We rent first-person-view racing quadcopters to clubs and event organisers. Our pilots range from first-timers to league racers, and both crash many times a day, often into wet grass and dust. Frames with open electronics and loose wires cost us more in repairs than they earn. We need a quadcopter with no exposed wiring or boards. Staff must be able to change a pack without tools, a propeller with one spanner, and a motor without soldering at the trackside. Pilots need different camera angles, set between heats.

We will buy 300 a year. The craft must take the packs we own, ordinary five-inch propellers, and our spare 5.8 GHz antennas with SMA plugs. It has to stow square to the sides of our case bays with its propellers on.

| Need | Target or limit |
|---|---|
| Motor-to-motor diagonal | 195 mm |
| Propellers | 127 mm, 5 mm bore |
| Case bay | 300 × 300 mm |
| Take-off mass with pack | 495 g |
| Full thrust | at least 6 times take-off weight |
| Pack | 14.8 V, 1,300 mAh, 76 × 35 × 29 mm, corners rounded 3 mm, XT60 plug |
| Duty | 2-minute heat in air of up to 30 °C, then a rest |
| Camera tilt | 35 to 45° at least |
| Electronics and wiring in the body | IP54 |
| Crash, one motor | 250 N downward; 100 N sideways at its top |
| Crash, pack | stays put at 50 g |
| Price without pack | 650 euros at most |

## Design

**What the crashes and the weather ask for**

At 495 g, a 50 g stop is 0.495 × 9.81 × 50 = 243 N, which agrees with the 250 N that one motor must bear. The 152 g pack pulls 75 N in the same stop. Full thrust is small beside that: I allow 12 N a motor. So crashes size the structure, and IP54 with hidden wiring sets its form.

The usual frame is a flat plate with the boards stacked on top. It is light and tough, but it leaves the boards and twelve motor wires outside, and a separate cover would still leave the wires on the arms. I choose one hollow body instead: a 94 mm ball for the pack, camera and boards, four hollow arms for the wires, and a closed pod under each motor.

The nose points between two arms. With an arm straight ahead, the swept width would be 195 + 127 = 322 mm and the craft would not stow square. Set diagonally, the motors are 138 mm apart and the blades sweep 265 mm.

**A hollow shell at 300 a year**

Carbon laid up in a split mould would be the strongest shell, but it needs a mould and hours of hand work for each piece, which the price won't carry. Injection moulding can't core this shape in one piece, and two halves would put a joint along every arm. I sinter the shell whole in PA12, with no mould. Loose powder leaves through the belly and the lead slots, and gloss paint follows.

The wall is 1.7 mm in the ball and 2 mm in the pods. In the arms it tapers from 3.4 to 2 mm outward, because bending grows toward the ball. At 55 mm from the centre, 250 N on the motor axis gives 250 × 42.5 = 10,600 N mm. Without its blend into the ball, the arm there is 22.4 mm high with a 3 mm wall, so the stress is about 14 MPa. The worse place is the edge of the belly opening, where the arm roots pull on a cut ball. An 8 mm deep rim ties them together. I estimate 34 MPa there, below PA12's yield but without much to spare.

**Packing the ball**

The pack sets the opening. With its rounded corners it measures 81.8 mm across the diagonal, so the opening is 83 mm. The pack hangs by a strap under a sintered carrier, which four nose screws hold.

I would like the boards flat above the pack, but the tilted camera comes down to 3.5 mm above the level of its top. They stand on edge behind it instead, on 30.5 mm squares, with 0.7 mm between the pack and the nearest nuts. Fingers on the carrier are meant to keep the pack off them. The video transmitter is clamped at the nose, between shell and carrier, and the receiver lies under a hump at the tail.

The hatch is a bowl that the craft stands on. Two sprung catches squeeze a soft sponge seal, which takes 30 N, and a captive thumb screw locks it. A catch bends 1 mm over a 14.6 mm arm 1.6 mm thick, a strain of 1.1%, which PA12 bears.

**A lens that tilts in a sealed hole**

A slot for a tilting lens would let water in. I bond a 17.5 mm ball collar round the lens and let it turn in an O-ring squeezed by 0.5 mm. The camera's side screws run in curved slots centred on that ball, from 30 to 55°. With the pack out, a key passes the ends of the carrier's deck to free them.

**Motor, propeller and the way they are held**

The stator is a bought 22 × 6 mm unit of 2300 rpm/V, or 0.00415 N m an ampere: 0.08 N m at 20 A and 0.12 N m in bursts at 30 A. At about 27,000 rpm under load, 0.12 N m is 340 W. If 60% of it reaches the air, a 127 mm disc gives (2 × 1.2 × 0.0127 × 204²)^(1/3) = 10.8 N. Four rotors would give 43 N, but they would draw 120 A. That is more than the pack's rated 75 × 1.3 = 98 A, and an overloaded lithium pack can catch fire. I therefore set the speed controller to hold each motor to 24 A, 96 A in all. Torque and thrust fall with the current, to 0.1 N m a motor and 43 × 24 / 30 = 34 N for the four.

Ordinary motors are screwed on from beneath, which would mean holes in the underside of every pod. I keep the pods closed. Each motor is screwed to an aluminium seat on the bench, and one M4 screw, shut in under the motor, draws the seat down onto the pod. A 2 mm key reaches it through a 2.5 mm bore in the shaft. That is why I make the motor's metal pieces here; buying stators, magnets and bearings keeps winding and grinding of those out of the price.

In a tumble, 100 N at the top of the bell acts 21.3 mm above the pod's deck. Tipping about the seat's edge, 13.75 mm out, pulls 155 N on that screw, so it has an 8 mm insert. The bearings sit 8.1 mm apart between centres, and the upper one takes about 204 N. The shaft is hardened 420 stainless. Base and seat are 6061 aluminium, and the bell is 7075. All are turned and then milled, except the shaft, which is turned and ground.

The propellers are PA6, injection moulded in two hands. Nylon runs into the 0.4 mm trailing edge. The blade tips pass 6.8 mm above the dome, measured vertically, and about 4 mm beside the tail hump. I estimate that a fast flip flaps them by 2.1 mm. Ordinary five-inch propellers fit the M5 shaft, but each type needs its clearance checked.

**Wires, heat and the order of work**

Three phase wires from each motor pass a silicone seal in the pod and run down the arm to a plug at its root. A loop in the pod lets the plug be drawn 45 mm into the ball. To change a motor, staff take out the pack and carrier, part the plug, and fit a spare that already has its seat, seal and plug.

Assembly starts with the empty shell. After its inserts, nose stud and thumb screw, the motors go in, their plugs fed down the arms. The antenna socket, receiver and aerial holder follow, then the camera on its bracket and the board stack. Inside, all plugs but the battery's are pushed home before the carrier closes the way. Propellers, pack and hatch come last.

A closed shell has no cooling air. At a mean of 30 A, a 1.3 Ah pack lasts 1.3 × 3600 / 30 = 156 s. I estimate that the speed controller gains 75 K in that time and ends near 105 °C, so its processors must be of the 125 °C grade. Vents would help, but they would end the IP54 rating. Full throttle is therefore for bursts, about 15 s from cold, with the firmware's temperature limit switched on.

**Check against the brief**

Release waits for the rental firm's answer on mass, and for the changes, tests and quotes named below. Neither those changes nor the lighter craft that the firm may ask for are in the model that follows.

- Diagonal 195 mm; propellers 127 mm with a nominal 5 mm bore: met.
- Case bay: met, 265 mm square with the blades turning.
- Mass: missed. My tally is about 550 g, of which shell, hatch, carrier, bracket and motor seats make 141 g. This is largely the price of sintered nylon. Will the rental firm accept 550 g? Reaching 495 g means taking out 55 g, mostly from those 141 g, and the rim has little strength to spare.
- Thrust: 34 N against 5.4 N at the real mass, about 6.3 times, in bursts and with each motor held to 24 A; to be tested. This hangs on the guessed 60%, so thrust is to be tested at 24 A, and the firm's own packs checked for the 75C rating that I assume.
- Pack size: fits as drawn, but the front corners clear the opening by 41.5 − 41.3 = 0.2 mm, under the 0.3 mm I leave round sintered faces; it must be widened. Plug: met, XT60. Pack change without tools: met, by catches and thumb screw.
- Propeller change with one spanner: met, one 8 mm nut each. Motor change without soldering: met with spares already plugged, but the carrier must come out.
- Two-minute heat at 30 °C: to be tested. A whole pack at full throttle would overheat the controller.
- Camera tilt: met, 30 to 55°.
- Spare antennas: met, on an SMA jack. Blade tips pass 8 mm from its axis, so wide plugs must be checked.
- IP54: to be tested. Hatch, lens, shell screws, antenna socket and motor leads are sealed; the motors themselves are open. Hidden wiring: met, with every board and lead inside the shell, the motors or the aerial tubes.
- 250 N on a motor: to be tested. At the real mass a 50 g stop is 270 N; I expect yield between 300 and 350 N, so a single hard landing should be survived, a fast strike on a wall not. Daily blows may crack the rim below yield: its fatigue, and the upper bearing under 250 N along the shaft, must be worked out. The rim needs strengthening, or the rental firm must be asked to stock shells.
- 100 N sideways: to be tested, the upper bearing above all.
- Pack at 50 g: the carrier's ribs see 20 MPa (75 N × 19.8 mm on two ribs 9.4 mm deep and 2.5 mm thick); to be tested with strap and inserts. A rearward stop is worse: without the strap's help each finger sees 40 MPa (37.5 N × 11 mm on 5 × 3.5 mm) and bends about the 0.5 mm left before the nuts, so the fingers must be thickened.
- Price: not costed; the shell, turned pieces and propeller moulds need quotes before release. The mould-free shell and the bought stators, magnets and bearings serve it.

design.py (build123d, millimetres) builds the pieces and their assembly, and ends with product, the parts list, where each made piece names the folder of its shop programs. Its other words: bodies: what moves as one, the first standing still; joins: how the copies of a body hold; joints: a tree, each at 0 in the pose drawn; holds_by: the pair that keeps a setting, or hand, or load; flexible: thin and springy; stops: copies that meet at the end of a range; cables: drawn only; order: each copy with the way it comes from, and how far; show: about six seconds of the product at work; in_place: wound, tied or threaded where it sits; yearly: how many are made in a year; spec: the ratings, loads, sizes and flows of such a product; aside: pushed off its place meanwhile; drives: what moves each axis; balances: it walks, flies, swims or balances. Part 1 of 2:

FILE: design.py
"""Racing quadcopter. The nose is toward -y; heights of the airframe count from the centre of the ball."""

import functools
import math

from build123d import *


# ---- Airframe
DIAGONAL = 195
REACH = DIAGONAL / 2
ARM_ANGLES = (135, 225, 45, 315)  # rotors 1 to 4: rear right, front right, rear left, front left
CENTRE_Z = 43
BALL_R, BELLY_ARC_R = 47, 111
WALL, POD_WALL = 1.7, 2
RIM_Z, RIM_R, OPENING_R = -21, 45, 41.5
RIM_T = 8  # a deep ring that ties the roots of the arms together in a crash
ARM_Z = -2
ARM_ROWS = [(30, 13.5, 14.5), (55, 10.4, 11.2), (72, 9.3, 10.2), (REACH, 9.3, 10.2)]  # station, half width, half height
ARM_WALLS = (3.4, 3, 2.3, POD_WALL)  # at those stations; thickest where a crash bends the arm most
ROOT_BLEND, POD_BLEND = 19, 14
POD_R, POD_HALF_H, POD_Z, POD_TOP = 16, 22, 3.7, 14
POD_DECK_T, POD_BOSS_H, POD_BOSS_D, POD_BOSS_ROOT_D, POD_RECESS_H, PEG_D, PEG_H = 3.5, 13.5, 10, 17, 3, 4.6, 2.5
SCOOP_RISE, SCOOP_R, SCOOP_DEPTH, SCOOP_BLEND = 41, 60, 3, 8  # dishes under the front blades
TAIL_ROWS = [(3, 45.5, 4, 15), (12, 46.3, 9, 20), (22, 46.5, 14, 19.5), (32, 46.5, 11.5, 13)]  # station, top, half widths at top and foot
TAIL_FOOT_Z, TAIL_EDGE_R = 26, 3
TAIL_POCKET_W, TAIL_CEILING = 22, 41
PATTERN = 30.5  # the M3 square of flight stacks
BOSS_D, BOSS_Y, DIMPLE_D, SCREW_WALL = 9.5, 36.8, 6.6, 3
CROWN_X, CROWN_YS, CROWN_Z = 17, (-7, 2), 38.5  # the screws of the camera's bracket
STUD_H, STUD_CROWN_R = 5, 3
STUD_SHANK_D, STUD_SHANK_L, STUD_BOSS_Y = 4, 5, 37.8
SMA_AT, SMA_Z, SMA_WALL, SMA_HOLE, SMA_FLAT_D, SMA_POCKET_D = (-33, 7), 32, 2.5, 6.7, 14, 10.6  # SMA bulkhead, 1/4-36; its 6.5 hole is wider for sintering
SMA_FLANGE_D, SMA_RING, SMA_CORD, SMA_GROOVE_W, SMA_GROOVE_H = 10, 6.8, 1, 1.3, 0.75
LENS_RISE, LENS_CENTRE_R, LENS_BALL_D, LENS_LIP_D = 52, 43.4, 17.5, 17.9
NOSE_D, NOSE_FRONT, NOSE_BACK, COLLAR_BACK = 14, 3.8, -2.2, -4.6  # head of a wide-angle M12 lens
LENS_RING, LENS_CORD, GLAND_D, GLAND_W, GLAND_MOUTH = 17, 2, 20.5, 2.6, -3.3  # squeezed by 0.5, twice the play of cradle and ball together
M2_CLEAR, M3_CLEAR, M4_CLEAR, M2_INSERT_D, M3_INSERT_D, M4_INSERT_D = 2.4, 3.4, 4.3, 3, 4, 5
PRINT_PLAY = 0.3  # a side, where a sintered face meets another piece
SCREW_RING, SCREW_CORD, SCREW_GROOVE_D, SCREW_GROOVE_H = 3.2, 0.8, 5, 0.6  # under the heads of the sealing screws

# ---- Hatch
HATCH_EDGE, HATCH_BULGE, HATCH_FLAT_R = (44.2, -25.5), (33.6, -36.5), 17
LUG_R, LUG_T, LUG_ARC, LUG_H, LUG_LEAD = OPENING_R - PRINT_PLAY, 2.4, 14, 4, 1.5
HATCH_INSIDE = [(LUG_R, -26.5), (31, -36.2), (16.6, WALL - CENTRE_Z)]
LIP_Z = RIM_Z - PRINT_PLAY  # the hatch floats on its seal, and is pressed this much further for the barbs to snap
SEAL_R, SEAL_W, SEAL_T, SEAL_GROOVE_W, SEAL_GROOVE_H = 43, 1.8, 2, 2, 1.1  # soft sponge, squeezed by 30% with 30 N
KNOB_Z, KNOB_Y, KNOB_D, KNOB_H = -15, 46.6, 7.5, 6
KNOB_RING, KNOB_CORD, KNOB_GROOVE_D, KNOB_GROOVE_H = 4, 1, 6.2, 0.75
KNOB_SCREW_L, KNOB_THREAD_L, KNOB_NECK_D, KEEPER_D, KEEPER_T, KEEPER_Y = 8, 3, 2.2, 6, 0.5, 44.9  # captive screw and its retaining washer
TAB_W, TAB_T, TAB_Y, TAB_SHOULDER_Z, TAB_TOP_Z, TAB_LEAD = 9, 4.6, 40.9, -12, -7, 2.8
KEYWAY_PLAY, KEYWAY_FLARE, KEYWAY_BLOCK_W, KEYWAY_BLOCK_Y = 0.2, 2, 32, 38.5
CATCH_W, CATCH_PAD_X, CATCH_ARM_X, CATCH_T, CATCH_FOOT_Z, CATCH_TOP_Z = 11, 45.5, 48.1, 1.6, -29.6, -3
CATCH_SETTING = 0.8  # slots: the catches are set with the seal squeezed to size
BARB_Z, BARB, CATCH_ROOT_Z, CATCH_SCREW_Z, CATCH_SCREW_PITCH, CATCH_SEAT_X = -8, 1, -22.6, -26.2, 5.2, 48.5

# ---- Antennas
HOLDER_Y, HOLDER_Z, HOLDER_L, HOLDER_W, HOLDER_T = 27, 46, 35, 10, 4  # ahead of the rear blades and 4 mm above them
HOLDER_SCREW_PITCH, HOLDER_RING_PITCH, HOLDER_SEAT = 11, 28, 2.2
TUBE_ROOT, TUBE_SPLAY, TUBE_RISE, TUBE_D, TUBE_BORE, TUBE_L, SOCKET_L = (12, 31.5, 48.4), 20, 20, 3.2, 1.8, 66, 6
CAP_D, CAP_L = 4.6, 16
AERIAL_AT, AERIAL_RISE, AERIAL_HOLE, FUNNEL_D = (10.1, 26), 50, 2.6, 5.5  # the aerials' ways through the tail
MAST_Z, MAST_H, MAST_D, MAST_BEND_R, MAST_LEAN, MAST_L, MAST_TURN = 3.2, 19, 4.2, 18, 44, 37, 8
HEAD_H, HEAD_LOBE_AT, HEAD_LOBE_R, HEAD_WAIST, HEAD_SEAM_Z, HEAD_SEAM_W = 15, 10.3, 4.4, 9.6, 5, 0.4

# ---- Motor, 2206 outrunner; heights count from the underside of its base
BASE_D, BASE_T, PILOT_D, PILOT_H, STEP_D, BOSS_OD = 27.5, 3.2, 10.95, 0.8, 12, 10.96
SEAT_T, SEAT_REGISTER_D, SEAT_REGISTER_H, SEAT_SPIGOT_D, SEAT_SPIGOT_H = 3.6, 11, 1.2, 9.4, 2.6
SEAT_POCKET_D, SEAT_POCKET_H, SEAT_WAY_D, SEAT_SINK_D, SEAT_SINK_H = 7.6, 4.7, 5, 6, 1.8
SEAT_SCREW_L, SEAT_INSERT_L = 10, 8  # M4
LEAD_R, LEAD_D, LEAD_SPREAD, SLEEVE_D, SLEEVE_Z, SLEEVE_L = 8.7, 1.6, 1, 4.2, -8, 11
LEAD_SLOT_L, LEAD_SLOT_W, LEAD_SEAL_T, LEAD_SEAL_GRIP = 12.5, 5.8, 3, 0.3  # the slot passes an MR30 plug
MOTOR_HOLES = [(r * math.cos(math.radians(a)), r * math.sin(math.radians(a))) for r, a in ((8, 45), (9.5, 135), (8, 225), (9.5, 315))]  # M3 cross, 16 and 19
VENT_D, VENT_R, RELIEF_D, RELIEF_R, RELIEF_H = 6.35, 9.4, 11.2, 12, 1.8
BEARING_BORE, BEARING_D, BEARING_W, BEARING_RING_D, BEARING_SEAT_D, SHOULDER_D = 4, 9, 4, 5.6, 8.99, 7.8  # bearing 684
BEARING_PITCH_D, BEARING_BALL_D = 6.5, 1.6
STATOR_D, STATOR_BORE, STATOR_H, STATOR_Z, TEETH, TOOTH_W = 22, 11, 6, 5.3, 12, 2
BOSS_TOP = STATOR_Z + STATOR_H
COIL_R, COIL_L, COIL_W, COIL_END = 6.8, 3.3, 3.4, 1.5
MAGNETS, MAGNET_W, MAGNET_H, MAGNET_Z, AIR_GAP = 14, 4.2, 7, 4.8, 0.25
MAGNET_SLOT_W, MAGNET_SLOT_H = MAGNET_W + 0.1, 1.5
BELL_D, RING_BORE, RING_Z, RING_TOP, GLUE_GAP = 27.9, 26.1, 4.5, 13.2, 0.04
RING_PLATE = 0.02  # room for the nickel and copper in the ring's bore
SPIGOT_D = RING_BORE - 2 * RING_PLATE - GLUE_GAP  # over the bell's spigot and the magnets
BELL_TOP, BELL_CEILING, BELL_INSIDE_D, BELL_BORE = 17.7, 13.5, 24, 5.5
BELL_FOOT = MAGNET_Z + MAGNET_H - MAGNET_SLOT_H
BELL_CROWN = [(BELL_D / 2, 14.6), (12.6, 15.7), (7, 16.4), (6, BELL_TOP)]
WINDOWS, WINDOW_CORNER_R = 6, 1.7
WINDOW_CORNERS = [(8.7, 0.9), (8.7, -0.9), (9.9, -2), (9.9, 2)]
JOURNAL_D = BEARING_BORE - 0.01  # it slides through the bearings, so that no force of fitting passes their balls
SHAFT_END, SHAFT_TOP, SHAFT_STEP_D, COLLAR_D, COLLAR_Z, PRESS_D, PRESS_TOP = -2.6, 31.8, 5.4, 7, 12, 5.53, 17.3
THREAD_D, THREAD_PITCH, THREAD_Z, HOLLOW_D = 5, 0.8, 22.5, 2.5  # M5 propeller shaft; a 2 mm hexagon key passes through it
SHIM_T, CLIP_T, CLIP_D, GROOVE_D, GROOVE_W = 0.2, 0.6, 7, 3.2, 0.7  # DIN 6799 3.2; the shim is picked to take up the end play
CLIP_TOP = -PILOT_H - SHIM_T
LEAD_IN = 0.3

# ---- Propeller, 5 x 4 inch, in nylon, which runs into a thin trailing edge
HUB_D, HUB_H, HUB_BORE, HUB_DRAFT = 13, 7, 5.1, 1
# The blades rise by 1 degree, where thrust and spin balance. A flip at 1000 degrees a second flaps their tips by 2.1 mm at most; they run 6.8 mm over the dome
BLADE_ROWS = [(4, 8, 3.6, 4, 3), (10, 9.6, 4.4, 4.1, 2.9), (18, 13, 5.8, 4.3, 2.6), (28, 15.4, 6.6, 4.4, 2.1), (40, 15, 5.8, 4.5, 1.7),
              (52, 12.8, 4, 4.7, 1.4), (60, 10.2, 2.7, 4.9, 1.1), (63.4, 6.5, 1.7, 5, 1)]  # radius, width, rise to the leading edge, height, thickness
AEROFOIL = [(0.05, 0.55), (0.3, 1), (0.65, 0.75)]  # share of the width from the round nose, share of the thickness
CAMBER, TRAILING_EDGE = 0.04, 0.4
BLADE_ANGLES = (20, 107, 43, 63)
NUT_H = 6.3

# ---- Inside
PACK_L, PACK_W, PACK_H, PACK_R, PACK_Y, PACK_TOP = 76, 35, 29, 3, -1, 6
BAY_W = 36.5  # it takes packs of 1300 to 1550 mAh, up to 72 x 36 x 29 and 75 x 34 x 34
STRAP_W, STRAP_T = 20, 1
PAD_T, PAD_L, PAD_W, PAD_CORNER_R, PAD_Y = 1.5, 44, 24, 3, -3
DECK_Z, DECK_L, DECK_REAR, PLATE_T, RIB_T, POST_D, POST_L = 7, 48, 10, 2, 2.5, 7.4, 7.5
DECK_TOP, SHELF_TOP = DECK_Z + PLATE_T, DECK_Z + 4
PACK_FRONT, PACK_REAR = PACK_Y - PACK_W / 2, PACK_Y + PACK_W / 2
FINGER_Y, FINGER_W, FINGER_T, FINGER_L = PACK_REAR + 0.2, 5, 3.5, 13
BAY_FRONT = FINGER_Y - BAY_W - STRAP_T
RIB = [(-32.5, 17.5), (-27, 17.5), (DECK_REAR, SHELF_TOP), (DECK_REAR, DECK_Z), (BAY_FRONT, DECK_Z), (BAY_FRONT, -14), (-27, -17.5), (-32.5, -17.5)]
TILT, TILTS = 45, (30, 45, 55)
CAMERA_W, CAMERA_FRONT, CAMERA_BACK, CAMERA_SCREW_AT, CAMERA_TAP_L, WASHER_T = 22, 10.5, 22.5, 16.5, 4.5, 0.3
CHEEK_X, TILT_SLOT_W = CAMERA_W / 2 + 0.15, 2.4
CHEEK = [(-28, 28.5), (-20.5, 34.4), (-11, 37), (4, 37), (4, 33), (-5, 25), (-13, 15.5), (-19.5, 17)]
CRADLE_D, CRADLE_SEAT_D, CRADLE_BORE, CRADLE_BACK, BRIDGE_W = GLAND_D - 0.3, LENS_BALL_D + 0.2, 16.9, -4.5, 9
BOARD_W, BOARD_T, BOARD_CORNER_R, ESC_HOLE, FC_HOLE = 36, 1.6, 2.5, 3.2, 4
SPACER_L, SPACER_AF, SPACER_TAP_L, BUSH_FLANGE, STACK_NUT_H = 6, 5.5, 5.5, 1, 2.4
POST_Y, ESC_Y = BOSS_Y - BOARD_T, BOSS_Y - SPACER_L
FC_Y = ESC_Y - BOARD_T - SPACER_L - BUSH_FLANGE
PHASE_PAD_X, PHASE_PITCH, POWER_PADS, POWER_HOLE = 16.2, 3.9, [(-7.2, -15), (0, -15)], 3
SOCKET_Z, SOCKET_H, SOCKET_X = 13.6, 4.3, {"video": -7.5, "camera": 0, "radio": 7.5}  # JST SH
LINK_Z, USB_X = 14.6, 4.5
VTX_CAN, RX_SIZE, RX_Y = (22, 20, 3), (12, 21, 3.5), 18.5
PLUG_AT, PLUG_W, PLUG_T, PLUG_L, PLUG_PINS, PLUG_CUP_D, PLUG_CUP_L = (-11, -5, -28.3), 16, 8, 12.5, 7.2, 4.4, 4  # XT60
MR30_AT, MR30_W, MR30_T, MR30_L, MR30_PINS = 54, 11.5, 5, 10, 3.5  # the motors' plugs lie in the roots of the arms

FOOT = (Align.CENTER, Align.CENTER, Align.MIN)
HANG = (Align.CENTER, Align.CENTER, Align.MAX)
CORNERS = [(x * PATTERN / 2, z * PATTERN / 2) for z in (1, -1) for x in (1, -1)]
PLUG_CUPS = [(side * PLUG_PINS / 2, 0) for side in (1, -1)]


def way(rise, splay=0):
    """A direction toward the tail, risen and splayed by these angles."""
    return Vector(0, 1, 0).rotate(Axis.X, rise).rotate(Axis.Z, -splay)


LENS_AXIS = way(180 - LENS_RISE)
LENS_CENTRE = LENS_AXIS * LENS_CENTRE_R
LENS_PLANE = Plane(LENS_CENTRE, x_dir=(1, 0, 0), z_dir=LENS_AXIS)
SCOOPS = [Plane(axis * (BALL_R - SCOOP_DEPTH), z_dir=axis) for axis in (way(SCOOP_RISE, side * 135) for side in (1, -1))]
TUBE_PLANES = [Plane((side * TUBE_ROOT[0], *TUBE_ROOT[1:]), z_dir=way(TUBE_RISE, side * TUBE_SPLAY)) for side in (1, -1)]
AERIAL_PLANES = [Plane((side * AERIAL_AT[0], AERIAL_AT[1], HOLDER_Z), z_dir=way(AERIAL_RISE, side * TUBE_SPLAY)) for side in (1, -1)]
POD_PLACES = [Rot(0, 0, angle) * Pos(REACH, 0, POD_TOP) for angle in ARM_ANGLES]
CATCH_SCREWS = [Pos(0, side * CATCH_SCREW_PITCH / 2, CATCH_SCREW_Z) * Rot(0, 90, 0) for side in (1, -1)]
CAMERA_SCREWS = [Pos(side * CAMERA_W / 2, 0, -CAMERA_SCREW_AT) * Rot(0, 90 * side, 0) for side in (1, -1)]
CROWN_BOSSES = [Pos(side * CROWN_X, y, CROWN_Z) for side in (1, -1) for y in CROWN_YS]
HOLDER_SCREWS = [Pos(side * HOLDER_SCREW_PITCH / 2, HOLDER_Y, HOLDER_Z) for side in (1, -1)]


def facing(side, y, spots=CORNERS):
    """Places on the front (-1) or rear (1) of the ball, y from its centre, that look outward."""
    return [Pos(x, side * y, z) * Rot(-90 * side, 0, 0) for x, z in spots]


BOSSES = facing(-1, BOSS_Y) + facing(1, BOSS_Y) + CROWN_BOSSES
DIMPLES = [boss * Pos(0, 0, SCREW_WALL) for boss in BOSSES]
KNOB, STUD = (facing(side, KNOB_Y, [(0, KNOB_Z)])[0] for side in (1, -1))


def turned(points):
    """The half section of a round piece, from (radius, height) points."""
    with BuildSketch(Plane.XZ) as section:
        Polygon(*points, align=None)
    return section.sketch


# ---------------------------------------------------------------- Airframe


@functools.cache
def skin(inner):
    """Ball, arms and pods blended into one body, to the outer or the inner face of the wall."""
    wall, pod_wall, *arm_walls = (t if inner else 0 for t in (WALL, POD_WALL, *ARM_WALLS))
    with BuildPart() as limb:
        for (station, wide, high), arm_wall in zip(ARM_ROWS, arm_walls):
            with BuildSketch(Plane.YZ.offset(station)), Locations((0, ARM_Z)):
                Ellipse(high - arm_wall, wide - arm_wall, rotation=270)
        loft()
        with BuildSketch(Plane.XZ.shift_origin((REACH, 0, POD_Z))):
            Ellipse(POD_R - pod_wall, POD_HALF_H - pod_wall)
            split(bisect_by=Plane.YZ)
        revolve(axis=Axis((REACH, 0, 0), (0, 0, 1)))
        fillet([e for e in limb.edges() if e.is_closed and REACH - 20 < e.center().X < REACH - 5], POD_BLEND + pod_wall)
    with BuildPart() as scoop:
        with BuildSketch(Plane.XZ):
            with BuildLine():
                dish = CenterArc((0, SCOOP_R), SCOOP_R + wall, -90, 15)
                Polyline(dish @ 1, ((dish @ 1).X, 6), (0, 6), dish @ 0)
            make_face()
        revolve(axis=Axis.Z)
    with BuildPart() as body:
        with BuildSketch(Plane.XZ):
            with BuildLine():
                dome = CenterArc((0, 0), BALL_R - wall, 0, 90)
                belly = CenterArc((BALL_R - BELLY_ARC_R, 0), BELLY_ARC_R - wall, 0, -22)
                Polyline(belly @ 1, (0, (belly @ 1).Y), dome @ 1)
            make_face()
        revolve(axis=Axis.Z)
        with PolarLocations(0, 4, 45):
            add(limb.part)
        roots = [e for e in body.edges(Select.NEW) if e.geom_type != GeomType.CIRCLE and math.hypot(e.center().X, e.center().Y) < BALL_R + 1]
        fillet(roots, ROOT_BLEND + wall)
        with Locations(*SCOOPS):
            add(scoop.part, mode=Mode.SUBTRACT)
        fillet(body.edges(Select.NEW), SCOOP_BLEND - wall)
    return body.part


def shell_room():
    """The hollow of the shell, less the rim, motor decks and bosses that stand into it."""
    with BuildPart() as room:
        add(skin(True))
        with Locations((0, 0, RIM_Z + RIM_T)):
            Cylinder(BALL_R + ROOT_BLEND, BALL_R, align=HANG, mode=Mode.SUBTRACT)
        # Pocket in the tail, with a flat ceiling for the receiver
        with Locations((0, RX_Y, TAIL_CEILING)):
            Box(RX_SIZE[0] + 2, RX_SIZE[1] + 1, 6, align=FOOT, mode=Mode.SUBTRACT)
        with BuildSketch(Plane.XY.offset(TAIL_CEILING)), Locations((0, RX_Y)):
            RectangleRounded(TAIL_POCKET_W, RX_SIZE[1] + 2, 4)
        extrude(amount=-12)
        with Locations(*POD_PLACES):
            with Locations((0, 0, -POD_DECK_T)):
                Cylinder(POD_R, POD_HALF_H, align=FOOT, mode=Mode.SUBTRACT)
                Cone(POD_BOSS_D / 2, POD_BOSS_ROOT_D / 2, POD_BOSS_H - POD_DECK_T, align=HANG, mode=Mode.SUBTRACT)
        with Locations((*SMA_AT, SMA_Z - SMA_WALL)):
            Cylinder(SMA_FLAT_D / 2 + 3.5, 15, align=FOOT, mode=Mode.SUBTRACT)
            Cylinder(SMA_POCKET_D / 2, 15, align=HANG)
        with Locations(LENS_PLANE.offset(GLAND_MOUTH)):
            Cone(GLAND_D / 2 + 1.5, GLAND_D / 2 + 5.5, 8, align=FOOT, mode=Mode.SUBTRACT)
        with Locations((0, 0, RIM_Z + RIM_T + 0.5)):
            Cylinder(OPENING_R, 2 * RIM_T, align=HANG)
        with Locations(*BOSSES):
            Cylinder(BOSS_D / 2, 12, align=FOOT, mode=Mode.SUBTRACT)
        # The block of the hatch's keyway; the stud's boss stands in the way of a hatch that is turned round
        with Locations((0, KEYWAY_BLOCK_Y, RIM_Z - RIM_T)):
            Box(KEYWAY_BLOCK_W, 10, KNOB_Z + BOSS_D / 2 - RIM_Z + RIM_T, align=(Align.CENTER, Align.MIN, Align.MIN), mode=Mode.SUBTRACT)
        with Locations(*facing(-1, STUD_BOSS_Y, [(0, KNOB_Z)])):
            Cylinder(KNOB_D / 2, 12, align=FOOT, mode=Mode.SUBTRACT)
    return room.part


def make_shell():
    room = shell_room()
    with BuildPart() as lead_slot:
        with BuildSketch(), Locations((-LEAD_R, 0)):
            SlotOverall(LEAD_SLOT_L + LEAD_SEAL_GRIP, LEAD_SLOT_W + LEAD_SEAL_GRIP, rotation=90)
        extrude(amount=-LEAD_SEAL_T, taper=math.degrees(math.atan(LEAD_SEAL_GRIP / 2 / LEAD_SEAL_T)))
        extrude(lead_slot.faces().sort_by(Axis.Z)[0], amount=POD_BOSS_H - LEAD_SEAL_T)
    with BuildPart() as shell:
        add(skin(False))
        split(bisect_by=Plane.XY.offset(RIM_Z))
        with Locations(*POD_PLACES):
            Cylinder(POD_R + 6, POD_HALF_H, align=FOOT, mode=Mode.SUBTRACT)
        # Tail hump, with the shelf for the antenna holder
        for station, top, crown, foot in TAIL_ROWS:
            with BuildSketch(Plane.XZ.offset(-station)) as section:
                Polygon((-foot, TAIL_FOOT_Z), (foot, TAIL_FOOT_Z), (crown, top), (-crown, top), align=None)
                fillet(section.vertices().group_by(Axis.Y)[-1], TAIL_EDGE_R)
        loft()
        with Locations((0, HOLDER_Y, HOLDER_Z)):
            Box(HOLDER_L, HOLDER_W + 2 * PRINT_PLAY, 10, align=FOOT, mode=Mode.SUBTRACT)
        with Locations((*SMA_AT, SMA_Z)):
            Cone(SMA_FLAT_D / 2 + 1.5, SMA_FLAT_D / 2 - 0.3, 16, align=HANG)
            Cone(SMA_FLAT_D / 2 - 0.8, SMA_FLAT_D / 2 + 4, 12, align=FOOT, mode=Mode.SUBTRACT)
        # Seats of the thumb screw and the nose stud, and the ramps that the catches snap over
        with Locations(KNOB, STUD):
            Cylinder(KNOB_D / 2 + 0.5, 4, align=HANG)
        with BuildSketch(Plane.XZ):
            Polygon((RIM_R, BARB_Z - 7), (CATCH_ARM_X - 0.1, BARB_Z - 0.8), (CATCH_ARM_X - 0.1, BARB_Z), (RIM_R, BARB_Z), align=None)
            mirror(about=Plane.YZ)
        extrude(amount=CATCH_W / 2 - 1, both=True)
        add(room, mode=Mode.SUBTRACT)
        # Each pod's deck has a recess and an insert for the motor's seat, a peg that clocks it, and a tapered slot for the leads' seal
        with Locations(*POD_PLACES):
            Hole(SEAT_SPIGOT_D / 2 + PRINT_PLAY / 2, POD_RECESS_H)
            Hole(M4_INSERT_D / 2, POD_RECESS_H + SEAT_INSERT_L + 1)
            add(lead_slot.part, mode=Mode.SUBTRACT)
            with Locations((LEAD_R, 0, 0)):
                Cone(PEG_D / 2, PEG_D / 2 - LEAD_IN, PEG_H, align=FOOT)
        # Screw dimples: four at the nose for the carrier, four at the rear for the stack, four in the crown for the camera
        with Locations(*DIMPLES):
            Cone(DIMPLE_D / 2, DIMPLE_D / 2 + 1, 9, align=FOOT, mode=Mode.SUBTRACT)
            Hole(M3_CLEAR / 2, SCREW_WALL + 1)
        with Locations(STUD):
            Hole(STUD_SHANK_D / 2 + 0.1, STUD_SHANK_L + 1)
        # Keyway for the hatch's tab, flared at the mouth, and the thumb screw's hole with room for its retaining washer
        half, floor = TAB_W / 2 + KEYWAY_PLAY, TAB_Y + KEYWAY_PLAY
        for z, flare, back in ((RIM_Z, KEYWAY_FLARE, OPENING_R), (RIM_Z + 2 * KEYWAY_FLARE, 0, floor), (TAB_TOP_Z, 0, floor)):
            with BuildSketch(Plane.XY.offset(z)), Locations((0, back)):
                Rectangle(2 * (half + flare), TAB_T, align=(Align.CENTER, Align.MAX))
        loft(ruled=True, mode=Mode.SUBTRACT)
        with Locations(KNOB):
            Hole(M3_CLEAR / 2, 8)
        with Locations(*facing(1, KEEPER_Y, [(0, KNOB_Z)])):
            Cylinder(KEEPER_D / 2 + PRINT_PLAY, 6, align=HANG, mode=Mode.SUBTRACT)
        with Locations((*SMA_AT, SMA_Z)):
            Hole(SMA_HOLE / 2, SMA_WALL + 1)
        # Lens opening: a lip that follows the ball, and behind it the bore for the O-ring and the camera's cradle
        with Locations(LENS_PLANE):
            Sphere(LENS_LIP_D / 2, mode=Mode.SUBTRACT)
            with Locations((0, 0, GLAND_W / 2)):
                Cylinder(GLAND_D / 2, GLAND_W / 2 - GLAND_MOUTH, align=HANG, mode=Mode.SUBTRACT)
            with Locations((0, 0, GLAND_MOUTH)):
                Cone(GLAND_D / 2 + 0.5, GLAND_D / 2, 0.8, align=FOOT, mode=Mode.SUBTRACT)
        with Locations(*HOLDER_SCREWS):
            Hole(M2_INSERT_D / 2, 4)
        # The aerials' ways, with a funnel at the inner end
        with Locations(*AERIAL_PLANES):
            Cylinder(AERIAL_HOLE / 2, 8, mode=Mode.SUBTRACT)
            with Locations((0, 0, -4)):
                Cone(FUNNEL_D / 2, AERIAL_HOLE / 2, 5, align=HANG, mode=Mode.SUBTRACT)
    return shell.part


def make_nose_stud():
    with BuildPart() as stud:
        Cylinder(KNOB_D / 2, STUD_H, align=FOOT)
        fillet(stud.edges().sort_by(Axis.Z)[-1], STUD_CROWN_R)
        Cylinder(STUD_SHANK_D / 2, STUD_SHANK_L, align=HANG)
        chamfer(stud.edges().sort_by(Axis.Z)[0], LEAD_IN)
    return stud.part


def make_hatch():
    with BuildPart() as room:
        with BuildSketch(Plane.XZ):
            with BuildLine():
                bowl = ThreePointArc(*HATCH_INSIDE)
                Polyline(bowl @ 1, (0, WALL - CENTRE_Z), (0, RIM_Z + 1), (LUG_R, RIM_Z + 1), bowl @ 0)
            make_face()
        revolve(axis=Axis.Z)
        with Locations((0, TAB_Y - TAB_T, RIM_Z)):
            Box(TAB_W, 8, 30, align=(Align.CENTER, Align.MIN, Align.CENTER), mode=Mode.SUBTRACT)
    with BuildPart() as lug:
        add(turned([(LUG_R - LUG_T, RIM_Z + LUG_H), (LUG_R - LUG_LEAD, RIM_Z + LUG_H), (LUG_R, RIM_Z + LUG_H - 1.6 * LUG_LEAD), (LUG_R, LIP_Z),
                    (LUG_R + 0.5, LIP_Z), (LUG_R + 0.5, RIM_Z - 6), (LUG_R - LUG_T, RIM_Z - 9)]))
        revolve(axis=Axis.Z, revolution_arc=LUG_ARC)
    with BuildPart() as hatch:
        with BuildSketch(Plane.XZ):
            with BuildLine():
                dome = ThreePointArc(HATCH_EDGE, HATCH_BULGE, (HATCH_FLAT_R, -CENTRE_Z))
                Polyline(dome @ 1, (0, -CENTRE_Z), (0, LIP_Z), (RIM_R, LIP_Z), dome @ 0)
            make_face()
        revolve(axis=Axis.Z)
        # Pads for the catches
        with Locations((0, 0, LIP_Z)):
            Box(2 * CATCH_PAD_X, CATCH_W, LIP_Z - CATCH_FOOT_Z, align=HANG)
        add(room.part, mode=Mode.SUBTRACT)
        with BuildSketch(Plane.XY.offset(LIP_Z)):
            Circle(SEAL_R + SEAL_GROOVE_W / 2)
            Circle(SEAL_R - SEAL_GROOVE_W / 2, mode=Mode.SUBTRACT)
        extrude(amount=-SEAL_GROOVE_H, mode=Mode.SUBTRACT)
        # Four lugs centre it in the rim; the tapered tab keys it, pushes the loose thumb screw back, and then takes it
        with PolarLocations(0, 4, 45 - LUG_ARC / 2):
            add(lug.part)
        for z, lead in ((LIP_Z, 0), (TAB_SHOULDER_Z, 0), (TAB_TOP_Z, TAB_LEAD)):
            with BuildSketch(Plane.XY.offset(z)), Locations((0, TAB_Y - TAB_T)):
                Rectangle(TAB_W - 2 * lead, TAB_T - lead, align=(Align.CENTER, Align.MIN))
        loft(ruled=True)
        with Locations(*facing(1, TAB_Y, [(0, KNOB_Z)])):
            Cylinder(M3_INSERT_D / 2, TAB_T, align=HANG, mode=Mode.SUBTRACT)
        with Locations(*[Rot(0, 0, turn) * Pos(CATCH_PAD_X, 0, 0) * screw for turn in (0, 180) for screw in CATCH_SCREWS]):
            Hole(M2_INSERT_D / 2, 3.5)
    return hatch.part


def make_hatch_seal():
    with BuildPart() as seal:
        with BuildSketch():
            Circle(SEAL_R + SEAL_W / 2)
            Circle(SEAL_R - SEAL_W / 2, mode=Mode.SUBTRACT)
        extrude(amount=SEAL_T)
    return seal.part


def make_catch():
    # A spring arm with a barb
    outer, tip = CATCH_ARM_X + CATCH_T, CATCH_ARM_X - 0.1 - BARB
    with BuildPart() as catch:
        with BuildSketch(Plane.XZ):
            Polygon((CATCH_PAD_X, CATCH_FOOT_Z), (outer - 1, CATCH_FOOT_Z), (outer, CATCH_FOOT_Z + 1), (outer, CATCH_TOP_Z - 2.5), (outer + 1, CATCH_TOP_Z - 0.6),
                    (outer, CATCH_TOP_Z), (CATCH_ARM_X + 0.5, CATCH_TOP_Z - 0.6), (tip, BARB_Z + 0.8), (tip, BARB_Z), (CATCH_ARM_X, BARB_Z),
                    (CATCH_ARM_X, CATCH_ROOT_Z), (CATCH_ARM_X - 1, CATCH_ROOT_Z - 1), (CATCH_PAD_X, CATCH_ROOT_Z - 1), align=None)
        extrude(amount=CATCH_W / 2, both=True)
        for x, width in ((CATCH_PAD_X, M2_CLEAR), (CATCH_SEAT_X, 4.3)):
            with BuildSketch(*[Plane(Pos(x, 0, 0) * screw) for screw in CATCH_SCREWS]):
                SlotCenterToCenter(CATCH_SETTING, width)
            extrude(amount=outer - x, mode=Mode.SUBTRACT)
    return catch.part


def make_antenna_holder():
    with BuildPart() as holder:
        with BuildSketch(Plane.XY.offset(HOLDER_Z)), Locations((0, HOLDER_Y)):
            RectangleRounded(HOLDER_L, HOLDER_W, 4)
        extrude(amount=HOLDER_T)
        fillet(holder.edges().group_by(Axis.Z)[-1], 0.8)
        with BuildSketch(Plane.XY.offset(HOLDER_Z + HOLDER_T)), Locations((0, HOLDER_Y)):
            RectangleRounded(6, 7.6, 1.5)
        extrude(amount=1.4)
        fillet(holder.edges().group_by(Axis.Z)[-1], 0.8)
        with Locations(*TUBE_PLANES):
            with Locations((0, 0, SOCKET_L)):
                Cylinder(TUBE_D / 2 + 1.1, SOCKET_L + HOLDER_T, align=HANG)
            Cylinder(TUBE_D / 2 + GLUE_GAP, SOCKET_L, align=FOOT, mode=Mode.SUBTRACT)
            Cylinder(TUBE_BORE / 2, 6, align=HANG, mode=Mode.SUBTRACT)
        with Locations(*AERIAL_PLANES):
            Sphere(AERIAL_HOLE / 2 + 0.3, mode=Mode.SUBTRACT)
        with Locations(*HOLDER_SCREWS), Locations((0, 0, HOLDER_T)):
            CounterBoreHole(M2_CLEAR / 2, 2.2, HOLDER_T - HOLDER_SEAT)
        split(bisect_by=Plane.XY.offset(HOLDER_Z))
        # Ring marks on its ends
        with BuildSketch(Plane.XY.offset(HOLDER_Z + HOLDER_T)), Locations((0, HOLDER_Y - 0.5)), GridLocations(HOLDER_RING_PITCH, 0, 2, 1):
            Circle(2.3)
            Circle(1.2, mode=Mode.SUBTRACT)
        extrude(amount=-0.8, mode=Mode.SUBTRACT)
    return holder.part


def make_carrier():
    """The pack's deck and front wall, on two deep ribs that the four nose screws hold."""
    with BuildPart() as side:
        with BuildSketch(Plane.YZ.offset(PATTERN / 2)):
            Polygon(*RIB, align=None)
        extrude(amount=RIB_T / 2, both=True)
        with Locations(*facing(-1, POST_Y, CORNERS[::2])):
            Cylinder(POST_D / 2, POST_L, align=HANG)
        # Fingers before and behind the pack; the rear ones keep it off the boards
        with Locations((DECK_L / 2, BAY_FRONT, DECK_TOP)):
            Box((DECK_L - PATTERN) / 2, PLATE_T, FINGER_L, align=Align.MAX)
        with BuildSketch(Plane.YZ.offset(DECK_L / 2)), Locations((FINGER_Y + FINGER_T, SHELF_TOP)):
            Rectangle(FINGER_T, FINGER_L + SHELF_TOP - DECK_TOP, align=Align.MAX)
            Rectangle(FINGER_Y + FINGER_T - BAY_FRONT + PLATE_T, SHELF_TOP - DECK_Z, align=Align.MAX)
        extrude(amount=-FINGER_W)
    with BuildPart() as carrier:
        with BuildSketch(Plane.XY.offset(DECK_Z)):
            with Locations((0, BAY_FRONT - PLATE_T)):
                Rectangle(DECK_L, DECK_REAR - BAY_FRONT + PLATE_T, align=(Align.CENTER, Align.MIN))
            # A gap for the strap and the camera's heel, and a window for a finger on the camera
            with Locations((0, PACK_FRONT)):
                Rectangle(CAMERA_W + 2, 10, align=(Align.CENTER, Align.MAX), mode=Mode.SUBTRACT)
            with Locations((0, PACK_Y - 3)):
                RectangleRounded(16, 16, 4, mode=Mode.SUBTRACT)
        extrude(amount=PLATE_T)
        with Locations((0, BAY_FRONT, DECK_Z)):
            Box(PATTERN, PLATE_T, DECK_Z - RIB[5][1], align=(Align.CENTER, Align.MAX, Align.MAX))
        add(side.part)
        mirror(side.part, about=Plane.YZ)
        with Locations(*facing(-1, POST_Y)):
            Hole(M3_INSERT_D / 2, 5)
    return carrier.part


def make_camera_bracket():
    """Two cheeks under the crown, and a cradle that centres the lens's ball in the shell's opening at every tilt."""
    with BuildPart() as side:
        with BuildSketch(Plane.YZ.offset(CHEEK_X)) as cheek:
            Polygon(*CHEEK, align=None)
            fillet(cheek.vertices().filter_by_position(Axis.Y, 0, 26), 3)
            # The camera's screw runs in an arc about the lens; its ends are the least and greatest tilt
            with BuildLine(mode=Mode.PRIVATE) as track:
                CenterArc((LENS_CENTRE.Y, LENS_CENTRE.Z), CAMERA_SCREW_AT, -TILTS[0], TILTS[0] - TILTS[-1])
            SlotArc(track.edge(), TILT_SLOT_W, mode=Mode.SUBTRACT)
        extrude(amount=PLATE_T)
        with BuildSketch(Plane.YZ.offset(CHEEK_X + PLATE_T)), Locations((LENS_CENTRE.Y, LENS_CENTRE.Z)):
            for tilt in TILTS:
                with PolarLocations(CAMERA_SCREW_AT + 3.8, 1, -tilt):
                    Rectangle(2, 0.6)
        extrude(amount=-0.4, mode=Mode.SUBTRACT)
        with BuildSketch(Plane.XY.offset(CROWN_Z)), Locations((CROWN_X, sum(CROWN_YS) / 2)):
            SlotCenterToCenter(CROWN_YS[1] - CROWN_YS[0], POST_D, rotation=90)
            Rectangle(CROWN_X - CHEEK_X - PLATE_T / 2, CROWN_YS[1] - CROWN_YS[0], align=(Align.MAX, Align.CENTER))
        extrude(amount=-5.5)
    with BuildPart() as bracket:
        add(side.part)
        mirror(side.part, about=Plane.YZ)
        with Locations(LENS_PLANE.offset(CRADLE_BACK)):
            Cylinder(CRADLE_D / 2, -GLAND_W / 2 - CRADLE_BACK, align=FOOT)
        with Locations(LENS_PLANE.offset(GLAND_MOUTH - PRINT_PLAY)):
            Box(2 * (CHEEK_X + PLATE_T), BRIDGE_W, PLATE_T + 0.5, align=HANG)
        with Locations(LENS_PLANE):
            Sphere(CRADLE_SEAT_D / 2, mode=Mode.SUBTRACT)
            Cylinder(CRADLE_BORE / 2, 8, align=HANG, mode=Mode.SUBTRACT)
        with Locations(*CROWN_BOSSES):
            Hole(M3_INSERT_D / 2, 6)
    return bracket.part


def make_battery_pad():
    with BuildPart() as pad:
        with BuildSketch():
            RectangleRounded(PAD_L, PAD_W, PAD_CORNER_R)
        extrude(amount=PAD_T)
    return pad.part


# ---------------------------------------------------------------- Motor and propeller


def make_motor_seat():
    """It lies flat on the pod's deck. One screw, shut in under the motor and turned through the hollow shaft, draws it down."""
    c, rim, spigot, register, end = LEAD_IN, BASE_D / 2, SEAT_SPIGOT_D / 2, SEAT_REGISTER_D / 2, -SEAT_T - SEAT_SPIGOT_H
    with BuildPart() as seat:
        add(turned([(register + c, 0), (rim - c, 0), (rim, -c), (rim, -SEAT_T), (spigot, -SEAT_T), (spigot, end + c), (spigot - c, end), (M4_CLEAR / 2, end),
                    (M4_CLEAR / 2, -SEAT_POCKET_H), (SEAT_POCKET_D / 2, -SEAT_POCKET_H), (SEAT_POCKET_D / 2, -SEAT_REGISTER_H), (register, -SEAT_REGISTER_H), (register, -c)]))
        revolve(axis=Axis.Z)
        with Locations(Plane.XY.offset(-SEAT_T)), Locations(*[Pos(*hole) * Rot(180, 0, 0) for hole in MOTOR_HOLES]):
            CounterBoreHole(M3_CLEAR / 2, SEAT_SINK_D / 2, SEAT_SINK_H)
        # Any of the four ways takes the leads, and the opposite one the pod's peg
        with PolarLocations(LEAD_R, 4):
            Hole(SEAT_WAY_D / 2)
    return seat.part


def make_motor_base():
    bore, c = BEARING_SEAT_D / 2, LEAD_IN
    with BuildPart() as base:
        add(turned([(bore + c, -PILOT_H), (PILOT_D / 2 - c, -PILOT_H), (PILOT_D / 2, c - PILOT_H), (PILOT_D / 2, 0), (BASE_D / 2, 0), (BASE_D / 2, BASE_T - c),
                    (BASE_D / 2 - c, BASE_T), (STEP_D / 2, BASE_T), (STEP_D / 2, STATOR_Z), (BOSS_OD / 2, STATOR_Z), (BOSS_OD / 2, BOSS_TOP - c), (BOSS_OD / 2 - c, BOSS_TOP),
                    (bore + c, BOSS_TOP), (bore, BOSS_TOP - c), (bore, BOSS_TOP - BEARING_W), (SHOULDER_D / 2, BOSS_TOP - BEARING_W),
                    (SHOULDER_D / 2, BEARING_W - PILOT_H), (bore, BEARING_W - PILOT_H), (bore, c - PILOT_H)]))
        revolve(axis=Axis.Z)
        # Four vents, open to the side below the rim
        with PolarLocations(VENT_R, 4):
            Cylinder(VENT_D / 2, BASE_T, align=FOOT, mode=Mode.SUBTRACT)
        with BuildSketch(), PolarLocations(RELIEF_R + 5, 4):
            SlotCenterToCenter(10, RELIEF_D)
        extrude(amount=RELIEF_H, mode=Mode.SUBTRACT)
        with Locations(*MOTOR_HOLES):
            Cylinder(1.5, BASE_T, align=FOOT, mode=Mode.SUBTRACT)  # M3
    return base.part


def make_bell():
    spigot = SPIGOT_D / 2
    with BuildPart() as bell:
        add(turned([(BELL_BORE / 2 + LEAD_IN, BELL_CEILING), (BELL_INSIDE_D / 2, BELL_CEILING), (BELL_INSIDE_D / 2, BELL_FOOT), (spigot, BELL_FOOT), (spigot, RING_TOP),
                    (BELL_D / 2, RING_TOP), *BELL_CROWN, (BELL_BORE / 2, BELL_TOP), (BELL_BORE / 2, BELL_CEILING + LEAD_IN)]))
        revolve(axis=Axis.Z)
        # Slots in the spigot space the magnets while their glue sets
        with BuildSketch(Plane.XY.offset(BELL_FOOT)), PolarLocations(spigot - 0.5, MAGNETS):
            Rectangle(2.5, MAGNET_SLOT_W)
        extrude(amount=MAGNET_SLOT_H, mode=Mode.SUBTRACT)
        with BuildSketch(mode=Mode.PRIVATE) as window:
            Polygon(*WINDOW_CORNERS, align=None)
            offset(amount=WINDOW_CORNER_R)
        with BuildSketch(Plane.XY.offset(BELL_CEILING)), PolarLocations(0, WINDOWS):
            add(window.sketch)
        extrude(amount=BELL_TOP - BELL_CEILING, mode=Mode.SUBTRACT)
    return bell.part


def make_flux_ring():
    with BuildPart() as ring:
        with BuildSketch(Plane.XY.offset(RING_Z)):
            Circle(BELL_D / 2)
            Circle(RING_BORE / 2, mode=Mode.SUBTRACT)
        extrude(amount=RING_TOP - RING_Z)
        chamfer(ring.edges().filter_by(GeomType.CIRCLE).group_by(SortBy.RADIUS)[0], LEAD_IN)
    return ring.part


def make_shaft():
    c = LEAD_IN
    with BuildPart() as shaft:
        add(turned([(HOLLOW_D / 2, SHAFT_END), (JOURNAL_D / 2 - c, SHAFT_END), (JOURNAL_D / 2, SHAFT_END + c), (JOURNAL_D / 2, CLIP_TOP - CLIP_T), (GROOVE_D / 2, CLIP_TOP - CLIP_T),
                    (GROOVE_D / 2, CLIP_TOP - CLIP_T + GROOVE_W), (JOURNAL_D / 2, CLIP_TOP - CLIP_T + GROOVE_W), (JOURNAL_D / 2, BOSS_TOP), (SHAFT_STEP_D / 2, BOSS_TOP),
                    (SHAFT_STEP_D / 2, COLLAR_Z), (COLLAR_D / 2, COLLAR_Z), (COLLAR_D / 2, BELL_CEILING), (PRESS_D / 2, BELL_CEILING), (PRESS_D / 2, PRESS_TOP - 0.7),
                    (THREAD_D / 2, PRESS_TOP), (THREAD_D / 2, SHAFT_TOP - 0.5), (THREAD_D / 2 - 0.5, SHAFT_TOP), (HOLLOW_D / 2, SHAFT_TOP)]))
        revolve(axis=Axis.Z)
    return shaft.part


def blade_line(row, hand, share):
    """A point on a blade section's mean line, at this share of its width from the leading edge; hand 1 turns anticlockwise."""
    _, width, rise, height, _ = row
    return Vector(hand * width * (0.5 - share), height + rise * (0.5 - share) + 4 * CAMBER * width * share * (1 - share))


@functools.cache
def propeller(hand):
    with BuildPart() as blade:
        for row in BLADE_ROWS:
            halves = [*((share, part * row[-1] / 2) for share, part in AEROFOIL), (1, TRAILING_EDGE / 2)]
            back, face = ([blade_line(row, hand, share) + (0, side * half) for share, half in halves] for side in (1, -1))
            with BuildSketch(Plane.YZ.offset(row[0])):
                with BuildLine():
                    Spline(*back[::-1], blade_line(row, hand, 0), *face)
                    Line(face[-1], back[-1])
                make_face()
        loft()
    draft = math.tan(math.radians(HUB_DRAFT)) * HUB_H / 2
    with BuildPart() as prop:
        add(turned([(0, 0), (HUB_D / 2 - draft, 0), (HUB_D / 2, HUB_H / 2), (HUB_D / 2 - draft, HUB_H), (0, HUB_H)]))
        revolve(axis=Axis.Z)
        with PolarLocations(0, 3):
            add(blade.part)
        Cone(HUB_BORE / 2, HUB_BORE / 2 + draft, HUB_H, align=FOOT, mode=Mode.SUBTRACT)
    return prop.part


def make_propeller_cw():
    return propeller(-1)


def make_propeller_ccw():
    return propeller(1)


def make_stator_core():
    with BuildPart() as core:
        with BuildSketch(Plane.XY.offset(STATOR_Z)):
            Circle(STATOR_D / 2)
            Circle(STATOR_D / 2 - 0.7, mode=Mode.SUBTRACT)
            with PolarLocations(STATOR_D / 2, TEETH, 180 / TEETH):
                Rectangle(3, 1.2, mode=Mode.SUBTRACT)
            Circle(COIL_R - 0.2)
            with PolarLocations(COIL_R + COIL_L / 2, TEETH):
                Rectangle(COIL_L + 0.9, TOOTH_W)
            Circle(STATOR_BORE / 2, mode=Mode.SUBTRACT)
        extrude(amount=STATOR_H)
    return core.part


def make_winding():
    with BuildPart() as coil:
        with BuildSketch(Plane.YZ.offset(COIL_R)), Locations((0, STATOR_Z + STATOR_H / 2)):
            RectangleRounded(COIL_W, STATOR_H + 2 * COIL_END, 1.5)
            Rectangle(TOOTH_W, STATOR_H, mode=Mode.SUBTRACT)
        extrude(amount=COIL_L)
    with BuildPart() as winding:
        # The wires that link the coils run round below them
        with BuildSketch(Plane.XY.offset(STATOR_Z - COIL_END - 0.1)):
            Circle(LEAD_R + 0.7)
            Circle(LEAD_R - 0.7, mode=Mode.SUBTRACT)
        extrude(amount=0.7)
        with PolarLocations(0, TEETH):
            add(coil.part)
    return winding.part

def make_magnet():
    # North and south face the stator in turn
    with BuildPart() as magnet:
        with BuildSketch():
            Circle(SPIGOT_D / 2)
            Circle(STATOR_D / 2 + AIR_GAP, mode=Mode.SUBTRACT)
            Rectangle(RING_BORE, MAGNET_W, align=(Align.MIN, Align.CENTER), mode=Mode.INTERSECT)
        extrude(amount=MAGNET_H)
    return magnet.part


def make_balance_putty():
    # Each rotor is spun on a balancing machine and brought to G6.3, 0.035 g mm, by putty between the magnets on its light side
    with BuildPart() as putty:
        add(turned([(BELL_INSIDE_D / 2, 0), (RING_BORE / 2, 0), (RING_BORE / 2, 5), (BELL_INSIDE_D / 2, 5)]))
        revolve(axis=Axis.Z, revolution_arc=4)
    return putty.part


def sleeve(outside, bore, height):
    """A plain ring that stands on z = 0."""
    with BuildPart() as ring:
        Cylinder(outside / 2, height, align=FOOT)
        Hole(bore / 2)
    return ring.part


def make_bearing_inner_ring():
    with BuildPart() as ring:
        add(sleeve(BEARING_RING_D, BEARING_BORE, BEARING_W))
        with Locations((0, 0, BEARING_W / 2)):
            Torus(BEARING_PITCH_D / 2, BEARING_BALL_D / 2 + 0.03, mode=Mode.SUBTRACT)
    return ring.part


def make_bearing_outer_ring():
    # Its shields and its row of balls are drawn as one with it
    with BuildPart() as ring:
        Cylinder(BEARING_D / 2, BEARING_W, align=FOOT)
        Hole(BEARING_RING_D / 2 + 0.05)
        with Locations((0, 0, 0), (0, 0, BEARING_W)):
            Cylinder(SHOULDER_D / 2, 0.6, mode=Mode.SUBTRACT)
        with Locations((0, 0, BEARING_W / 2)):
            Torus(BEARING_PITCH_D / 2, BEARING_BALL_D / 2)
    return ring.part


def make_shim():
    return sleeve(BEARING_RING_D, BEARING_BORE + 0.1, SHIM_T)


def make_clip():
    with BuildPart() as clip:
        with BuildSketch():
            Circle(CLIP_D / 2)
            Circle(GROOVE_D / 2, mode=Mode.SUBTRACT)
            Rectangle(CLIP_D, 0.85 * GROOVE_D, align=(Align.MIN, Align.CENTER), mode=Mode.SUBTRACT)
        extrude(amount=CLIP_T)
    return clip.part


def make_propeller_nut():
    # Right-handed on all four shafts; its nylon ring is drawn as one with it
    with BuildPart() as nut:
        add(turned([(0, 0), (5.5, 0), (5.5, 0.7), (4, 1.4), (3.7, 4.6), (3.7, NUT_H - 0.5), (3.2, NUT_H), (0, NUT_H)]))
        revolve(axis=Axis.Z)
        with BuildSketch():
            RegularPolygon(4, 6, major_radius=False)
        extrude(amount=4.6)
        Hole(THREAD_D / 2)
    return nut.part


def make_lead_sleeve():
    """Glue-lined, shrunk on the three leads where they pass the motor's base, its seat and the seal."""
    with BuildPart() as tube:
        Cylinder(SLEEVE_D / 2, SLEEVE_L, align=FOOT)
        with PolarLocations(LEAD_SPREAD, 3, 180):
            Hole(LEAD_D / 2)
    return tube.part


def make_lead_seal():
    """It is wedged into the pod's tapered slot, and the motor's seat keeps it down."""
    with BuildPart() as seal:
        with BuildSketch():
            SlotOverall(LEAD_SLOT_L + 2 * LEAD_SEAL_GRIP, LEAD_SLOT_W + 2 * LEAD_SEAL_GRIP)
            Circle((SLEEVE_D - LEAD_SEAL_GRIP) / 2, mode=Mode.SUBTRACT)
        extrude(amount=LEAD_SEAL_T)
    return seal.part


# ---------------------------------------------------------------- Electrics


def board(hole):
    with BuildPart() as plate:
        with BuildSketch():
            RectangleRounded(BOARD_W, BOARD_W, BOARD_CORNER_R)
            with Locations(*CORNERS):
                Circle(hole / 2, mode=Mode.SUBTRACT)
        extrude(amount=BOARD_T)
    return plate.part


def make_speed_controller():
    with BuildPart() as plate:
        add(board(ESC_HOLE))
        with Locations(*POWER_PADS):
            Hole(POWER_HOLE / 2)
    return plate.part


def make_flight_controller():
    return board(FC_HOLE)


def make_spacer():
    with BuildPart() as spacer:
        with BuildSketch():
            RegularPolygon(SPACER_AF / 2, 6, major_radius=False)
        extrude(amount=SPACER_L)
        Cylinder(1.5, 2 * SPACER_L, align=FOOT)
        Cylinder(1.5, SPACER_TAP_L, align=FOOT, mode=Mode.SUBTRACT)
    return spacer.part


def make_bush():
    with BuildPart() as bush:
        Cylinder(FC_HOLE / 2, BOARD_T + 2 * BUSH_FLANGE, align=FOOT)
        with Locations((0, 0, 0), (0, 0, BUSH_FLANGE + BOARD_T)):
            Cylinder(3, BUSH_FLANGE, align=FOOT)
        Hole(1.5)
    return bush.part


def make_camera():
    """The origin is the tilt axis, in the nose of the lens; it looks along z."""
    with BuildPart() as camera:
        add(turned([(0, -CAMERA_FRONT), (7, -CAMERA_FRONT), (7, 2 - CAMERA_FRONT), (6, 2 - CAMERA_FRONT), (6, NOSE_BACK), (NOSE_D / 2, NOSE_BACK),
                    (NOSE_D / 2, NOSE_FRONT), (5.2, NOSE_FRONT), (4, 2.6), (4, 1.5), (0, 1.5)]))  # M12 lens and its lock ring
        revolve(axis=Axis.Z)
        with BuildSketch(Plane.XY.offset(-CAMERA_FRONT)):
            RectangleRounded(CAMERA_W, CAMERA_W, 2.5)
        extrude(amount=CAMERA_FRONT - CAMERA_BACK)
        with Locations(*CAMERA_SCREWS):
            Hole(1, CAMERA_TAP_L)
    return camera.part


def make_lens_collar():
    # Its ball face stays tight in the O-ring at every tilt
    with BuildPart() as collar:
        Sphere(LENS_BALL_D / 2)
        split(bisect_by=Plane.XY.offset(NOSE_FRONT), keep=Keep.BOTTOM)
        split(bisect_by=Plane.XY.offset(COLLAR_BACK))
        Hole((NOSE_D + GLUE_GAP) / 2)
    return collar.part


def make_lens_glass():
    with BuildPart() as glass:
        with BuildSketch(Plane.XZ):
            with BuildLine():
                front = RadiusArc((0, 3.5), (4, 2.6), 9.5)
                Polyline(front @ 1, (4, 1.5), (0, 1.5), front @ 0)
            make_face()
        revolve(axis=Axis.Z)
    return glass.part


def o_ring(middle, cord):
    with BuildPart() as ring:
        Torus(middle / 2, cord / 2)
    return ring.part


def make_lens_ring():
    return o_ring(LENS_RING + LENS_CORD, LENS_CORD)


def make_screw_ring():
    return o_ring(SCREW_RING + SCREW_CORD, SCREW_CORD)


def make_knob_ring():
    return o_ring(KNOB_RING + KNOB_CORD, KNOB_CORD)


def make_socket_ring():
    return o_ring(SMA_RING + SMA_CORD, SMA_CORD)


def block(size, edge):
    """A unit in its shrink sleeve."""
    with BuildPart() as unit:
        Box(*size)
        fillet(unit.edges(), edge)
    return unit.part


def make_transmitter():
    """A bare board, which sheds its heat from both faces, with the shield of its radio stage."""
    with BuildPart() as unit:
        add(board(ESC_HOLE))
        with Locations((0, 0, BOARD_T)):
            Box(*VTX_CAN, align=FOOT)
    return unit.part


def make_receiver():
    return block(RX_SIZE, 0.8)


def make_battery():
    return block((PACK_L, PACK_W, PACK_H), PACK_R)


def make_strap():
    with BuildPart() as strap:
        with BuildSketch(Plane.YZ, mode=Mode.PRIVATE) as inside:
            Polygon((PACK_FRONT, PACK_TOP - PACK_H), (PACK_REAR, PACK_TOP - PACK_H), (PACK_REAR, PACK_TOP - PACK_R / 2), (DECK_REAR + 0.4, DECK_TOP),
                    (PACK_FRONT, DECK_TOP), align=None)
            fillet(inside.vertices().group_by(Axis.Y)[0], PACK_R)
            fillet(inside.vertices().group_by(Axis.Y)[-1], 0.8)
        with BuildSketch(Plane.YZ):
            offset(inside.sketch_local, STRAP_T)
            add(inside.sketch_local, mode=Mode.SUBTRACT)
        extrude(amount=STRAP_W / 2, both=True)
    return strap.part


def power_plug(side):
    """Half of the XT60 pair, from the joint between them toward the front (-1) or rear (1)."""
    # Plus lies at the square edge and minus at the bevelled one, the XT60 standard that bought packs keep; the pair is turned over to suit
    w, t = PLUG_W / 2, PLUG_T / 2
    with BuildPart() as plug:
        with BuildSketch(Plane.XZ):
            Polygon((w, -t), (w, t), (2.6 - w, t), (-w, t - 2.6), (-w, 2.6 - t), (2.6 - w, -t), align=None)
        extrude(amount=PLUG_L, dir=(0, side, 0))
        with Locations((1, side * (PLUG_L - 4), -t)):
            Box(10, 5, 0.8, mode=Mode.SUBTRACT)
        with Locations(*facing(side, PLUG_L, PLUG_CUPS)):
            Cylinder(PLUG_CUP_D / 2, PLUG_CUP_L, align=FOOT)
    return plug.part


def make_battery_plug():
    return power_plug(-1)


def make_craft_plug():
    return power_plug(1)


def make_plug_sleeve():
    return sleeve(PLUG_CUP_D + 0.8, PLUG_CUP_D, PLUG_CUP_L + 1)


def phase_plug(side):
    """Half of an MR30 pair, from the joint between them toward the motor (1) or the speed controller (-1); its less rounded edge keys it."""
    with BuildPart() as plug:
        with BuildSketch(Plane.YZ) as outline:
            Rectangle(MR30_T, MR30_W)
            fillet(outline.vertices().group_by(Axis.Y)[-1], 2.2)
            fillet(outline.vertices().group_by(Axis.Y)[0], 1.6)
        extrude(amount=side * MR30_L)
    return plug.part


def make_motor_plug():
    return phase_plug(1)


def make_controller_plug():
    return phase_plug(-1)


def make_antenna_socket():
    """Right-angle SMA bulkhead jack; the origin is on the outside of the wall."""
    with BuildPart() as socket:
        with Locations((0, 0, -SMA_WALL)):
            Cylinder(SMA_FLANGE_D / 2, 1.8, align=HANG)
            Cylinder(3.175, 11, align=FOOT)  # 1/4-36
            Box(6, 6, 8, align=HANG)
        with BuildSketch(Plane.XY.offset(-SMA_WALL)):
            Circle((SMA_RING + SMA_CORD + SMA_GROOVE_W) / 2)
            Circle((SMA_RING + SMA_CORD - SMA_GROOVE_W) / 2, mode=Mode.SUBTRACT)
        extrude(amount=-SMA_GROOVE_H, mode=Mode.SUBTRACT)
        with Locations((3, 0, -SMA_WALL - 5)):
            Cylinder(1.6, 4, rotation=(0, 90, 0), align=FOOT)
    return socket.part


def make_socket_washer():
    return sleeve(10.5, 6.5, 0.6)


def make_socket_nut():
    with BuildPart() as nut:
        with BuildSketch():
            RegularPolygon(4, 6, major_radius=False)
        extrude(amount=1.8)
        Hole(3.175)
    return nut.part


def make_video_antenna():
    """SMA plug, sleeved semi-rigid coax and the four-lobed cap of a circularly polarised element."""
    with BuildPart() as antenna:
        add(turned([(0, 0), (3.9, 0), (3.9, 7), (3.2, 8.5), (3.2, 12), (2.8, 13), (2.8, MAST_H - 0.6), (2.3, MAST_H), (0, MAST_H)]))
        revolve(axis=Axis.Z)
        with BuildLine(Plane.YZ) as mast:
            bend = JernArc((0, MAST_H), (0, 1), MAST_BEND_R, -MAST_LEAN)
            PolarLine(bend @ 1, MAST_L, 90 - MAST_LEAN)
        with BuildSketch(Plane.XY.offset(MAST_H)):
            Circle(MAST_D / 2)
        sweep(path=mast.wire())
        with BuildPart(mode=Mode.PRIVATE) as head:
            with BuildSketch() as outline:
                Rectangle(2 * HEAD_WAIST, 2 * HEAD_WAIST)
                with PolarLocations(HEAD_LOBE_AT, 4, 45):
                    Circle(HEAD_LOBE_R)
                fillet(outline.vertices().filter_by(lambda v: abs(max(abs(v.X), abs(v.Y)) - HEAD_WAIST) < 1e-6), 5)
            extrude(amount=HEAD_H)
            fillet(head.edges().filter_by(Plane.XY), 2.5)
            Cylinder(MAST_D / 2 + 0.6, 4, align=HANG)
            # The seam between the cap's two halves
            with BuildSketch(Plane.XY.offset(HEAD_SEAM_Z)):
                Circle(2 * HEAD_LOBE_AT)
                offset(outline.sketch, -HEAD_SEAM_W, mode=Mode.SUBTRACT)
            extrude(amount=HEAD_SEAM_W, mode=Mode.SUBTRACT)
        with Locations(Plane(mast.wire() @ 1, x_dir=(1, 0, 0), z_dir=way(90 - MAST_LEAN))):
            add(head.part)
        Cylinder(3.175, 11 - SMA_WALL - MAST_Z, align=FOOT, mode=Mode.SUBTRACT)
    return antenna.part


def make_antenna_tube():
    return sleeve(TUBE_D, TUBE_BORE, TUBE_L)


def make_tube_cap():
    with BuildPart() as cap:
        Cylinder(CAP_D / 2, CAP_L, align=FOOT)
        fillet(cap.edges().sort_by(Axis.Z)[-1], CAP_D / 2 - 0.3)
        Cylinder(TUBE_D / 2, CAP_L - 2, align=FOOT, mode=Mode.SUBTRACT)
    return cap.part


# ---------------------------------------------------------------- Fasteners


def screw(d, length, head, key=None):
    """A screw whose shank hangs from z = 0, under a head of that half section, with a hexagon socket or a cross recess."""
    with BuildPart() as part:
        add(turned([(0, -length), (d / 2 - 0.25, -length), (d / 2, 0.25 - length), *head]))
        revolve(axis=Axis.Z)
        with BuildSketch(Plane.XY.offset(head[-1][1])):
            if key:
                RegularPolygon(key / 2, 6, major_radius=False)
            else:
                Rectangle(d, 0.5)
                Rectangle(0.5, d)
        extrude(amount=-0.35 * d, mode=Mode.SUBTRACT)
    return part.part
